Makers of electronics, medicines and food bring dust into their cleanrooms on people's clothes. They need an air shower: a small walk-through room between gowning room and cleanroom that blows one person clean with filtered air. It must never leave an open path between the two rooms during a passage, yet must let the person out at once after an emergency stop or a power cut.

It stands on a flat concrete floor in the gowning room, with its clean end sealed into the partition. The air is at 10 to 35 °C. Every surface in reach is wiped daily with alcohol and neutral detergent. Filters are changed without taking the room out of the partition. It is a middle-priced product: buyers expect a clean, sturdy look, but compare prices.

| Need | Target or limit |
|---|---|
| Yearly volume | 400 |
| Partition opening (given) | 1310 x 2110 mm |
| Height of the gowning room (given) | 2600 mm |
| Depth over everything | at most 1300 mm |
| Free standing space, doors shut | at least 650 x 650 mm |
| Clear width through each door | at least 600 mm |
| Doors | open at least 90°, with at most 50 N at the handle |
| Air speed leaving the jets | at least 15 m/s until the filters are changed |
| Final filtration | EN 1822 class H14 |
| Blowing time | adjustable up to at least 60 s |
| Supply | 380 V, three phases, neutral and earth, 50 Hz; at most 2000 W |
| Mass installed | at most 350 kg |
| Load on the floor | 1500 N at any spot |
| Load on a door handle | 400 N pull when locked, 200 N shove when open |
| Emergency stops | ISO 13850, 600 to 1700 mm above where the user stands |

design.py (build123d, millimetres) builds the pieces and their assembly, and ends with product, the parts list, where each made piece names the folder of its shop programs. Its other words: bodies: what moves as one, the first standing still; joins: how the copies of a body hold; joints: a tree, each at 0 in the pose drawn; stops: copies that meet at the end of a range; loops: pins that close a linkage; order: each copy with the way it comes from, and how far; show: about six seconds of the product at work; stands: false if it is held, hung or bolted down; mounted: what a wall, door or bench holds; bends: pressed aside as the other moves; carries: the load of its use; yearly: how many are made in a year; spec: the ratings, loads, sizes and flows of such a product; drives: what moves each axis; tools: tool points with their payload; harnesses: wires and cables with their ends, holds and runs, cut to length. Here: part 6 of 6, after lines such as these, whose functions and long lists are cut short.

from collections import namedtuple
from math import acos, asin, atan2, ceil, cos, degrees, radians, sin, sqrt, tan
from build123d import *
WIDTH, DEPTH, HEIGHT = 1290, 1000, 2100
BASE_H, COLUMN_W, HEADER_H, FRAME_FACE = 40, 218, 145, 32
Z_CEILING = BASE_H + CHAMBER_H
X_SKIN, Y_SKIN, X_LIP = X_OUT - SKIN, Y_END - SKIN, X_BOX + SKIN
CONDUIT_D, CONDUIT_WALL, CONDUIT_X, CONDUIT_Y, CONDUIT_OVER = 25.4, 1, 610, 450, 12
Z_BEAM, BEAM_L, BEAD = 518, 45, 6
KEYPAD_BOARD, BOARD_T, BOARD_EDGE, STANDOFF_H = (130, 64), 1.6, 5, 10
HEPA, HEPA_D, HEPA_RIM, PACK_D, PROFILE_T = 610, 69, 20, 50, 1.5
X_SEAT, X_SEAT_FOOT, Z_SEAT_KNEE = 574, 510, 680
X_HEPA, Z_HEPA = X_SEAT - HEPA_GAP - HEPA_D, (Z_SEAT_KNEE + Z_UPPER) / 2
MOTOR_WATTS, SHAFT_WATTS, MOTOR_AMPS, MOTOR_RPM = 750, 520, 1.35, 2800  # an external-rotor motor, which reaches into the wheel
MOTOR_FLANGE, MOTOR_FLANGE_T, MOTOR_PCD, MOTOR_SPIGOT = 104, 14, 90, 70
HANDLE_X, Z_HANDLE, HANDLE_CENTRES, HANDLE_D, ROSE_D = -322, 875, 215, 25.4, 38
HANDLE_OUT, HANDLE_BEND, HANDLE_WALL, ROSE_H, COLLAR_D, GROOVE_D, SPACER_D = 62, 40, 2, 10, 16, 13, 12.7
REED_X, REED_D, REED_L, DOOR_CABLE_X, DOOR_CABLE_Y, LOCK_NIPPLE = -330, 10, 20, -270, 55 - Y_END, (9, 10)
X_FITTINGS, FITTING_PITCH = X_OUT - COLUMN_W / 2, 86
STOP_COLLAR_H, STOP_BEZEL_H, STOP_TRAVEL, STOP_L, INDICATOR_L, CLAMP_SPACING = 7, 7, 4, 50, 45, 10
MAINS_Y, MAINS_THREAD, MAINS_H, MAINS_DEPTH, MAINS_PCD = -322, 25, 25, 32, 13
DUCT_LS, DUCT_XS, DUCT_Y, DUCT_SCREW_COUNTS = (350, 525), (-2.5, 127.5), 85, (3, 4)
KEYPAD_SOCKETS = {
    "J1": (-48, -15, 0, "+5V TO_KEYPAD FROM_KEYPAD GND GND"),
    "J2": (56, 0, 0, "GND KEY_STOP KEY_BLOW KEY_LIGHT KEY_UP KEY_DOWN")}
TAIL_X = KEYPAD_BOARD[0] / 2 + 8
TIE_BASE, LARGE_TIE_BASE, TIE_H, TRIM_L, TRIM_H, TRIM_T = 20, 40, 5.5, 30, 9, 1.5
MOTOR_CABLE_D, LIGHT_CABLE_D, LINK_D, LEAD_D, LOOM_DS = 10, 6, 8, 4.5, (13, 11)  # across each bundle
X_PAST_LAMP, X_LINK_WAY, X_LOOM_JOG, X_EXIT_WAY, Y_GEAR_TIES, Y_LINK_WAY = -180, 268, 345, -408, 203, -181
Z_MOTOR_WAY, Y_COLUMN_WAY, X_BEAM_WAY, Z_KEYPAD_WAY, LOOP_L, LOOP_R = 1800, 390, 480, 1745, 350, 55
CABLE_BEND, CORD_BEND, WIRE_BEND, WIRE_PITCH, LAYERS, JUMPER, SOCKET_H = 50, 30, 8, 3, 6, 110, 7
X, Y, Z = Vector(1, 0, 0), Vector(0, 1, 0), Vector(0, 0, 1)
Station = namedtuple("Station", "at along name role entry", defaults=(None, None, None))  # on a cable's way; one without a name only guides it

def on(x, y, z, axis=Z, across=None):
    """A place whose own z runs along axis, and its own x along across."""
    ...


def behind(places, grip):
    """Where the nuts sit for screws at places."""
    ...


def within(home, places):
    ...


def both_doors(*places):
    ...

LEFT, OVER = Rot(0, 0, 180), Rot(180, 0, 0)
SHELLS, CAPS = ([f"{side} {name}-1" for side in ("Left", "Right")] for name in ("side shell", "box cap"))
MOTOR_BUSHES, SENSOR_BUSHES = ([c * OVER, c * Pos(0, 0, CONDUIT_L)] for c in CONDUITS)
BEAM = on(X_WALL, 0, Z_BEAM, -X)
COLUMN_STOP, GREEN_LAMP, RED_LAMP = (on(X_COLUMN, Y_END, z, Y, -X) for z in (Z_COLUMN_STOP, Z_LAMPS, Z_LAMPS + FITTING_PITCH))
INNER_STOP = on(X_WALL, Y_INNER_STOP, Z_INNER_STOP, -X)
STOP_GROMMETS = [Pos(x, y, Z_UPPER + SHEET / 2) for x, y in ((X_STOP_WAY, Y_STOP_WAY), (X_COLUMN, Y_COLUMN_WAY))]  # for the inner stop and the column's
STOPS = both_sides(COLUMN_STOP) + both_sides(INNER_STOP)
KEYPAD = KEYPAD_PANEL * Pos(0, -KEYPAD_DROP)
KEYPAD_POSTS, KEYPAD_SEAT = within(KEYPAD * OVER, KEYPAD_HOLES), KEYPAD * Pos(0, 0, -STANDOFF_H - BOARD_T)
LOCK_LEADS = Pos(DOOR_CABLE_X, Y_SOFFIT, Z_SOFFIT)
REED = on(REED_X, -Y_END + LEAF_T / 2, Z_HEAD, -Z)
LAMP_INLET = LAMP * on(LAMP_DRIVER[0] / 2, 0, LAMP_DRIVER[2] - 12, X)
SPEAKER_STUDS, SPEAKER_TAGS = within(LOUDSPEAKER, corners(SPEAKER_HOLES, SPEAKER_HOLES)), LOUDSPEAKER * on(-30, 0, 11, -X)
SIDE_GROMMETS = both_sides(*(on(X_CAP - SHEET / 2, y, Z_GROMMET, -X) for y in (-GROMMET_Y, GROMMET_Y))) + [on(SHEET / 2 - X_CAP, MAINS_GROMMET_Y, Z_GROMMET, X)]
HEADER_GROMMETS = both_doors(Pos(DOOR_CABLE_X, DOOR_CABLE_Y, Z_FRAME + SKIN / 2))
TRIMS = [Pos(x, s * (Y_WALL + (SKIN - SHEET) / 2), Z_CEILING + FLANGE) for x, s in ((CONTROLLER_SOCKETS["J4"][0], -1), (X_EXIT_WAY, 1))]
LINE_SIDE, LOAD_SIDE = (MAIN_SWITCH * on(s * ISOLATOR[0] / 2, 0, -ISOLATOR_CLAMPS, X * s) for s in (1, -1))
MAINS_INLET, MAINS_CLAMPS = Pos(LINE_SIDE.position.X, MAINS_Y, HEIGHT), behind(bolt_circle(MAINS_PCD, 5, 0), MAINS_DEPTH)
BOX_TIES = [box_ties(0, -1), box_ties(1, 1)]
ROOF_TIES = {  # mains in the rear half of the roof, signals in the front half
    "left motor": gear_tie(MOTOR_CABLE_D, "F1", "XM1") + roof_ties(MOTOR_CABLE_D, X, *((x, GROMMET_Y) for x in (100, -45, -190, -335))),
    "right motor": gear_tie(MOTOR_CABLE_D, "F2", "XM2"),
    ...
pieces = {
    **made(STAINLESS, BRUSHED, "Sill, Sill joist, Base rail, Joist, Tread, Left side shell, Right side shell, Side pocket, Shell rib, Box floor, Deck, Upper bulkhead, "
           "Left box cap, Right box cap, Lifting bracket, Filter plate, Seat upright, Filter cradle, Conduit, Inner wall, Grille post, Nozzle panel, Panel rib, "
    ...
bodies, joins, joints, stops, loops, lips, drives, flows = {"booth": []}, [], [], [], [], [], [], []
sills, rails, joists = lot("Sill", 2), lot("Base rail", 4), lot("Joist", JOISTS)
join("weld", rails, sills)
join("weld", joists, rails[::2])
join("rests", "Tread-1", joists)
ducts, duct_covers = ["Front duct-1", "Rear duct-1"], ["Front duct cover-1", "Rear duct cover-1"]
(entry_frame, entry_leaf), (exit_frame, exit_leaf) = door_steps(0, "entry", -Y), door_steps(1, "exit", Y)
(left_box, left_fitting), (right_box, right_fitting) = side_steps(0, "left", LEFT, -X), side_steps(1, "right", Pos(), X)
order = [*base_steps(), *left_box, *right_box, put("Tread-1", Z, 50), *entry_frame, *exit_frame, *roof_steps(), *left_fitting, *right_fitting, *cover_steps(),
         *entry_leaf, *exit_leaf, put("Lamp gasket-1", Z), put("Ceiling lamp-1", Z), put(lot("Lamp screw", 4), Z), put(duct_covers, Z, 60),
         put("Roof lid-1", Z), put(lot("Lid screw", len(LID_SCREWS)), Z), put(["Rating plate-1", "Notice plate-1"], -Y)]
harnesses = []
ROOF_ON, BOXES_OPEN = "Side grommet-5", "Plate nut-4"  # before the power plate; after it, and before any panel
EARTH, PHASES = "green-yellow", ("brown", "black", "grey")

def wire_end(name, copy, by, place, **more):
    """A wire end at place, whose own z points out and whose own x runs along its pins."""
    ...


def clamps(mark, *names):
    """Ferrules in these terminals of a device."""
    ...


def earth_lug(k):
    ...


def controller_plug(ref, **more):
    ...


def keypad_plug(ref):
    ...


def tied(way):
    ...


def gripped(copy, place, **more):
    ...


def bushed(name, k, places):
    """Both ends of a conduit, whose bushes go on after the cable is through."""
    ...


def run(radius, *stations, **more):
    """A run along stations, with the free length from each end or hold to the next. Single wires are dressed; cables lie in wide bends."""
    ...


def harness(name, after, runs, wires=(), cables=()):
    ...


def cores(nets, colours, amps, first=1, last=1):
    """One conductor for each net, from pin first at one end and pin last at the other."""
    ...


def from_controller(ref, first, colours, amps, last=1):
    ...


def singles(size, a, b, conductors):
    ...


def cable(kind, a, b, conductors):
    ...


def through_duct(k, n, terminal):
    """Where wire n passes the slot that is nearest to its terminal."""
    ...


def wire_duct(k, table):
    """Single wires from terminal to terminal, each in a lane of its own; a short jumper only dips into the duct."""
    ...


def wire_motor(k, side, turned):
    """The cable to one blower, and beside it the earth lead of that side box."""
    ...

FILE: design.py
def wire_side_box(k, side, turned, ref):
    """From the controller to one column's lamps and stop button, the stop button in the chamber, the beam head and, on the left, the keypad."""
    plug, roof, box = controller_plug(ref, fitted_in_place=True), tied(ROOF_TIES[f"{side} loom"]), {name: tied(way) for name, way in BOX_TIES[k].items()}
    grommet, (lower, upper) = SIDE_GROMMETS[k + 1].position, bushed("Sensor bush", k, within(turned, SENSOR_BUSHES))
    beam = wire_end("beam", ("Beam receiver-1", "Beam emitter-1")[k], "lead", *behind([turned * BEAM], BEAM_L))
    button = wire_end("inner stop", f"Stop switch-{k + 3}", "ferrule", *behind([turned * INNER_STOP], STOP_L - STOP_COLLAR_H), pitch=CLAMP_SPACING)
    outer = wire_end("outer stop", f"Stop switch-{k + 1}", "ferrule", *behind([turned * COLUMN_STOP], STOP_L - STOP_COLLAR_H), pitch=CLAMP_SPACING)
    under_conduit = Station((turned * Pos((CONDUIT_X + X_BEAM_WAY) / 2, CONDUIT_Y, Z_BEAM - CABLE_BEND)).position, X)
    runs = [run(CABLE_BEND, plug, *roof, Station(grommet, X), *box["loom"], box["column"][0], cover="grey spiral"), run(CABLE_BEND, *box["column"]),
            run(CORD_BEND, box["column"][-1], upper), run(CORD_BEND, upper, lower, **{"in": f"Conduit-{2 * k + 2}"}),
            run(CORD_BEND, lower, under_conduit, *box["beam"][::-1], beam),
            run(CORD_BEND, box["column"][-1], gripped(f"Stop grommet-{2 * k + 1}", turned * STOP_GROMMETS[0]), *box["stop"], button),
            run(CORD_BEND, box["column"][-1], gripped(f"Stop grommet-{2 * k + 2}", turned * STOP_GROMMETS[1]), outer)]
    wires, cables = [], [cable("2x0.25", plug, outer, from_controller(ref, 5, "brown white", 0.65)),
                         cable("2x0.25", plug, button, from_controller(ref, 7, "brown white", 0.65)),
                         cable(("3x0.25", "2x0.25")[k], plug, beam, from_controller(ref, 9, "brown blue black", 0.02))]
    for n, (name, place, length, colours, amps) in enumerate((("Red indicator", RED_LAMP, INDICATOR_L, "brown red", 0.02),
                                                              ("Green indicator", GREEN_LAMP, INDICATOR_L, "brown green", 0.02))):
        fitting = wire_end(name.lower(), f"{name}-{k + 1}", "ferrule", *behind([turned * place], length), pitch=CLAMP_SPACING)
        across = Station((turned * Pos((X_FITTINGS + X_SKIN) / 2, Y_COLUMN_WAY, place.position.Z)).position, X)
        runs.append(run(WIRE_BEND, box["column"][n], across, fitting))
        wires += singles(0.5, plug, fitting, from_controller(ref, 2 * n + 1, colours, amps))
    if box["keypad"]:  # with a loop, so that the panel comes off before it is unplugged
        keypad, start = keypad_plug("J1"), box["keypad"][0].at
        loop = [Station(start + Vector(LOOP_R, LOOP_L), X), Station(start + Vector(2 * LOOP_R, LOOP_L - LOOP_R), Y)]
        runs.append(run(CABLE_BEND, box["column"][-1], *box["keypad"], *loop, keypad))
        cables.append(cable("4x0.25 screened", plug, keypad, from_controller(ref, 12, "brown green yellow white", 0.1) + from_controller(ref, 16, "screen", 0, 5)))
    harness(f"{side.title()} box", ROOF_ON, runs, wires, cables)


def wire_door(k, name, ref):
    """The leads of a lock and a door switch go up through the header and over the ceiling's edge."""
    def place(p):
        return both_doors(p)[k]

    plug, way = controller_plug(ref, fitted_in_place=True, keyed="coding pins"), ROOF_TIES[f"{name} door"]
    in_header, on_ceiling = (tied([tie for tie in way[::-1] if (tie.host == "Ceiling-1") == above]) for above in (False, True))
    edge, below = TRIMS[k].position + Z * (TRIM_T + LEAD_D), HEADER_GROMMETS[k].position - Z * WIRE_BEND
    fork = Station(below, Z, "fork", "holds", {"at": below, "along": Z})
    lock = wire_end("lock", f"Lock magnet-{k + 1}", "lead", place(LOCK_LEADS * Pos(0, 0, LOCK_NIPPLE[1])))
    switch = wire_end("switch", f"Door switch-{k + 1}", "lead", *behind([place(REED)], REED_L))
    to_switch = [Station(below - (X + Z) * 2 * WIRE_BEND, X), Station(Vector(REED_X, (below.Y + switch.at.Y) / 2, switch.at.Z + WIRE_BEND), Y)]
    harness(f"{name.title()} door", ROOF_ON,
            [run(WIRE_BEND, plug, *on_ceiling, Station(edge, Y), Station(Vector(edge.X, below.Y, Z_CEILING), Z), *in_header, fork),
             run(WIRE_BEND, fork, lock), run(WIRE_BEND, fork, *to_switch, switch)],
            singles(0.5, plug, lock, from_controller(ref, 1, "red black", 0.25)) + singles(0.25, plug, switch, from_controller(ref, 3, "white white", 0.01)))

def wire_roof():
    terminal = clamps("X1", "1b", "2b", "3b", "4b", "5b")
    pins = {str(pin): clamp.position for pin, clamp in enumerate(within(MAINS_INLET, MAINS_CLAMPS), 1)}
    mains = wire_end("mains", "Mains inlet-1", "ferrule", *behind([MAINS_INLET], MAINS_DEPTH), pins=pins)
    line, load = (wire_end(name, "Main switch-1", "ferrule", side, pitch=CLAMP_SPACING) for name, side in (("line", LINE_SIDE), ("load", LOAD_SIDE)))
    unswitched, switched = (cores(nets.split(), [*PHASES, "blue", EARTH], 3.1) for nets in ("0L1 0L2 0L3 0N PE", "L1 L2 L3 N PE"))
    harness("Supply", "Inlet nut-1", [run(CABLE_BEND, mains, line)], cables=[cable("5x1.5", mains, line, unswitched)])
    way = [*tied(BOX_TIES[0]["mains"]), Station(SIDE_GROMMETS[-1].position, X), *tied(ROOF_TIES["mains"])]
    harness("Switched supply", BOXES_OPEN, [run(CABLE_BEND, load, *way, terminal)], cables=[cable("5x1.5", load, terminal, switched)])

    terminal, lug = clamps("XE", "3"), earth_lug(2)
    slot = through_duct(0, LAYERS - 1, terminal)
    duct_end = Station(Vector(DUCT_XS[0] - DUCT_LS[0] / 2, Y_GEAR_TIES, slot.at.Z), X)
    harness("Roof earth", BOXES_OPEN, [run(WIRE_BEND, terminal, slot, duct_end, lug, **{"in": ducts[0]})], singles(1.5, terminal, lug, cores(["PE"], [EARTH], 0)))

    terminal, lamp = clamps("X2", "1", "2", "3"), wire_end("lamp", "Ceiling lamp-1", "ferrule", LAMP_INLET, pitch=CLAMP_SPACING / 2)
    harness("Ceiling lamp", "Lamp screw-4", [run(CORD_BEND, terminal, *tied(ROOF_TIES["lamp"]), lamp)],
            cables=[cable("3x0.75", terminal, lamp, cores(["LAMP_L", "1N", "PE"], ["brown", "blue", EARTH], 0.1))])

    plug, fuse, terminal, way = controller_plug("J1"), clamps("F3", "2"), clamps("X3", *"1234567"), tied(ROOF_TIES["link"])
    harness("Controller supply", BOXES_OPEN, [run(CORD_BEND, *way, plug, cover="grey spiral"), run(WIRE_BEND, way[0], fuse), run(WIRE_BEND, way[0], terminal)],
            singles(0.5, plug, fuse, from_controller("J1", 1, "red", 1.2)) + singles(0.5, plug, terminal, from_controller("J1", 2, "white brown violet orange grey pink black", 1.2)))

    plug, speaker = controller_plug("J6"), wire_end("speaker", "Speaker-1", "solder", SPEAKER_TAGS, pitch=CLAMP_SPACING)
    harness("Speaker", ROOF_ON, [run(WIRE_BEND, plug, speaker, cover="twisted")], singles(0.25, plug, speaker, from_controller("J6", 1, "red black", 0.4)))


def wire_keypad():
    tail = wire_end("tail", "Keypad-1", "lead", KEYPAD * on(TAIL_X, 0, 0, -Z, Y))
    socket = Station((KEYPAD_SEAT * Pos(*KEYPAD_SOCKETS["J2"][:2], BOARD_T + 1)).position, Y, "J2", "ends", {"board": "Keypad board-1", "ref": "J2"})
    harness("Keypad tail", "Upper panel gasket-1", [run(2, tail, socket)], cables=[{"kind": "FFC 6-way 1.0 pitch", "from": "tail", "to": "J2", "amps": 0.01}])


wire_duct(0, (  # mm2, colour, amps, net, terminals
    "1.5 brown 3.1 L1 X1:1 Q1:1", "1.5 black 3.1 L2 X1:2 Q1:3", "1.5 grey 2.7 L3 X1:3 Q1:5", "1.5 blue 0.4 N X1:4 Q1:7", "1.5 green-yellow 0 PE X1:5 XE:1",
    "1.5 brown 2.7 U K1:2 X4:1", "1.5 black 2.7 V K1:4 X4:2", "1.5 grey 2.7 W K1:6 X4:3",
    "0.75 brown 0.1 3L1 Q2:2 K2:1", "0.75 black 0.3 3L2 Q3:2 G1:L", "0.75 blue 0.3 1N XN:1 G1:N"))
wire_duct(1, (
    "1.5 brown 3.1 1L1 Q1:2 K1:1 Q2:1", "1.5 black 3.1 1L2 Q1:4 K1:3 Q3:1", "1.5 grey 2.7 1L3 Q1:6 K1:5", "1.5 blue 0.4 1N Q1:8 XN:1b",
    "1.5 brown 2.7 U X4:1b F1:1 F2:1", "1.5 black 2.7 V X4:2b F1:3 F2:3", "1.5 grey 2.7 W X4:3b F1:5 F2:5",
    "1.5 green-yellow 0 PE XE:4b XM1:2b", "1.5 green-yellow 0 PE XE:5b XM2:1b",
    "0.75 brown 0.1 LAMP_L K2:2 X2:1b", "0.75 blue 0.1 1N XN:3b X2:2b", "0.75 green-yellow 0 PE XE:3b X2:3b",
    "0.75 red 1.2 24V_UNFUSED G1:V+ F3:1", "0.75 white 1.2 GND G1:V- K1:A2 X3:1b", "0.75 green-yellow 0 GND>PE G1:V-2 XE:2b",
    "0.75 red 0.02 +24V X3:2b K1:13 K2:A1", "0.75 violet 0.02 LAMP X3:3b K2:A2",
    "0.75 orange 0.13 STOP_OK X3:4b F2:95", "0.75 orange 0.13 RIGHT_OK F2:96 F1:95", "0.75 orange 0.13 READY X3:5b F1:96",
    "0.75 pink 0.13 RUN X3:6b K1:A1", "0.75 violet 0.01 RUNNING X3:7b K1:14"))
wire_motor(0, "left", LEFT)
wire_motor(1, "right", Pos())
wire_side_box(0, "left", LEFT, "J2")
wire_side_box(1, "right", Pos(), "J3")
wire_door(0, "entry", "J4")
wire_door(1, "exit", "J5")
wire_roof()
wire_keypad()

nozzles = [j["name"] for j in joints if j["type"] == "ball"]
product = {
    "name": "Stainless steel air shower",
    "yearly": 400,
    "pieces": pieces, "bodies": bodies, "joins": joins, "joints": joints, "stops": stops, "loops": loops, "bends": lips, "drives": drives, "order": order,
    "tools": [{"on": "Tread-1", "at": [0, 0, BASE_H], "payload_kg": 150}],  # the user
    "carries": [{"on": ["Tread-1"], "newtons": 1500}],
    "stands": False, "mounted": rails,  # it stands by itself, and the installer anchors it with eight M10 expansion bolts
    "show": [{"move": {"entry door": 95}, "seconds": 1.2},
             {"light": True, "seconds": 0.3},
             {"move": {f"{name}.tilt": 20 for name in nozzles}, "seconds": 0.8},
             {"move": {"entry door": 0}, "seconds": 1},
             {"move": {"left blower": 1440, "right blower": 1440}, "seconds": 1.5, "steady": True},
             {"move": {"exit door": 95}, "seconds": 1},
             {"move": {"exit door": 0}, "seconds": 1}],
    "harnesses": harnesses,
    "spec": {"grams": 263000,
             "size": [WIDTH, DEPTH + 2 * HANDLE_OUT + HANDLE_D, HEIGHT + MAINS_H],  # over the handles and the mains inlet
             "volts": 380, "watts": 1800, "rpm": MOTOR_RPM, "range_c": [10, 35],
             "flows": flows,  # the air goes round and round; each flow is the stretch from a blower to one of its nozzles
             "loads": [{"on": "Handle tube-1", "newtons": 400, "way": -Y},  # a pull on the locked door
                       {"joint": "entry door", "newtons": 200},  # a shove on the open one
                       {"on": "Lifting nut-1", "newtons": 850, "way": Z}],  # a whole side box on one eye
             "wetted": ["Filter plate-1", "HEPA frame-1", "Nozzle panel-1", "Nozzle dish-1", "Nozzle seat-1", "Nozzle ball-1", "Nozzle O-ring-1", "Inner wall-1", "Tread-1"],
             "meets": ["filtered air", "isopropyl alcohol"],
             "mates": [["Motor cup-1", f"PCD {MOTOR_PCD}"], ["Motor cup-2", f"PCD {MOTOR_PCD}"],
                       *([f"Filter plate-{k + 1}", f"HEPA seat {HEPA}", [s * X_SEAT, 0, Z_HEPA], [-s, 0, 0]] for k, s in enumerate((-1, 1))),
                       [SHELLS[0], "22 mm hole", STOPS[0].position, -Y], [CAPS[0], f"gland hole M{MAINS_THREAD}", MAINS_INLET.position, Z]]},
}
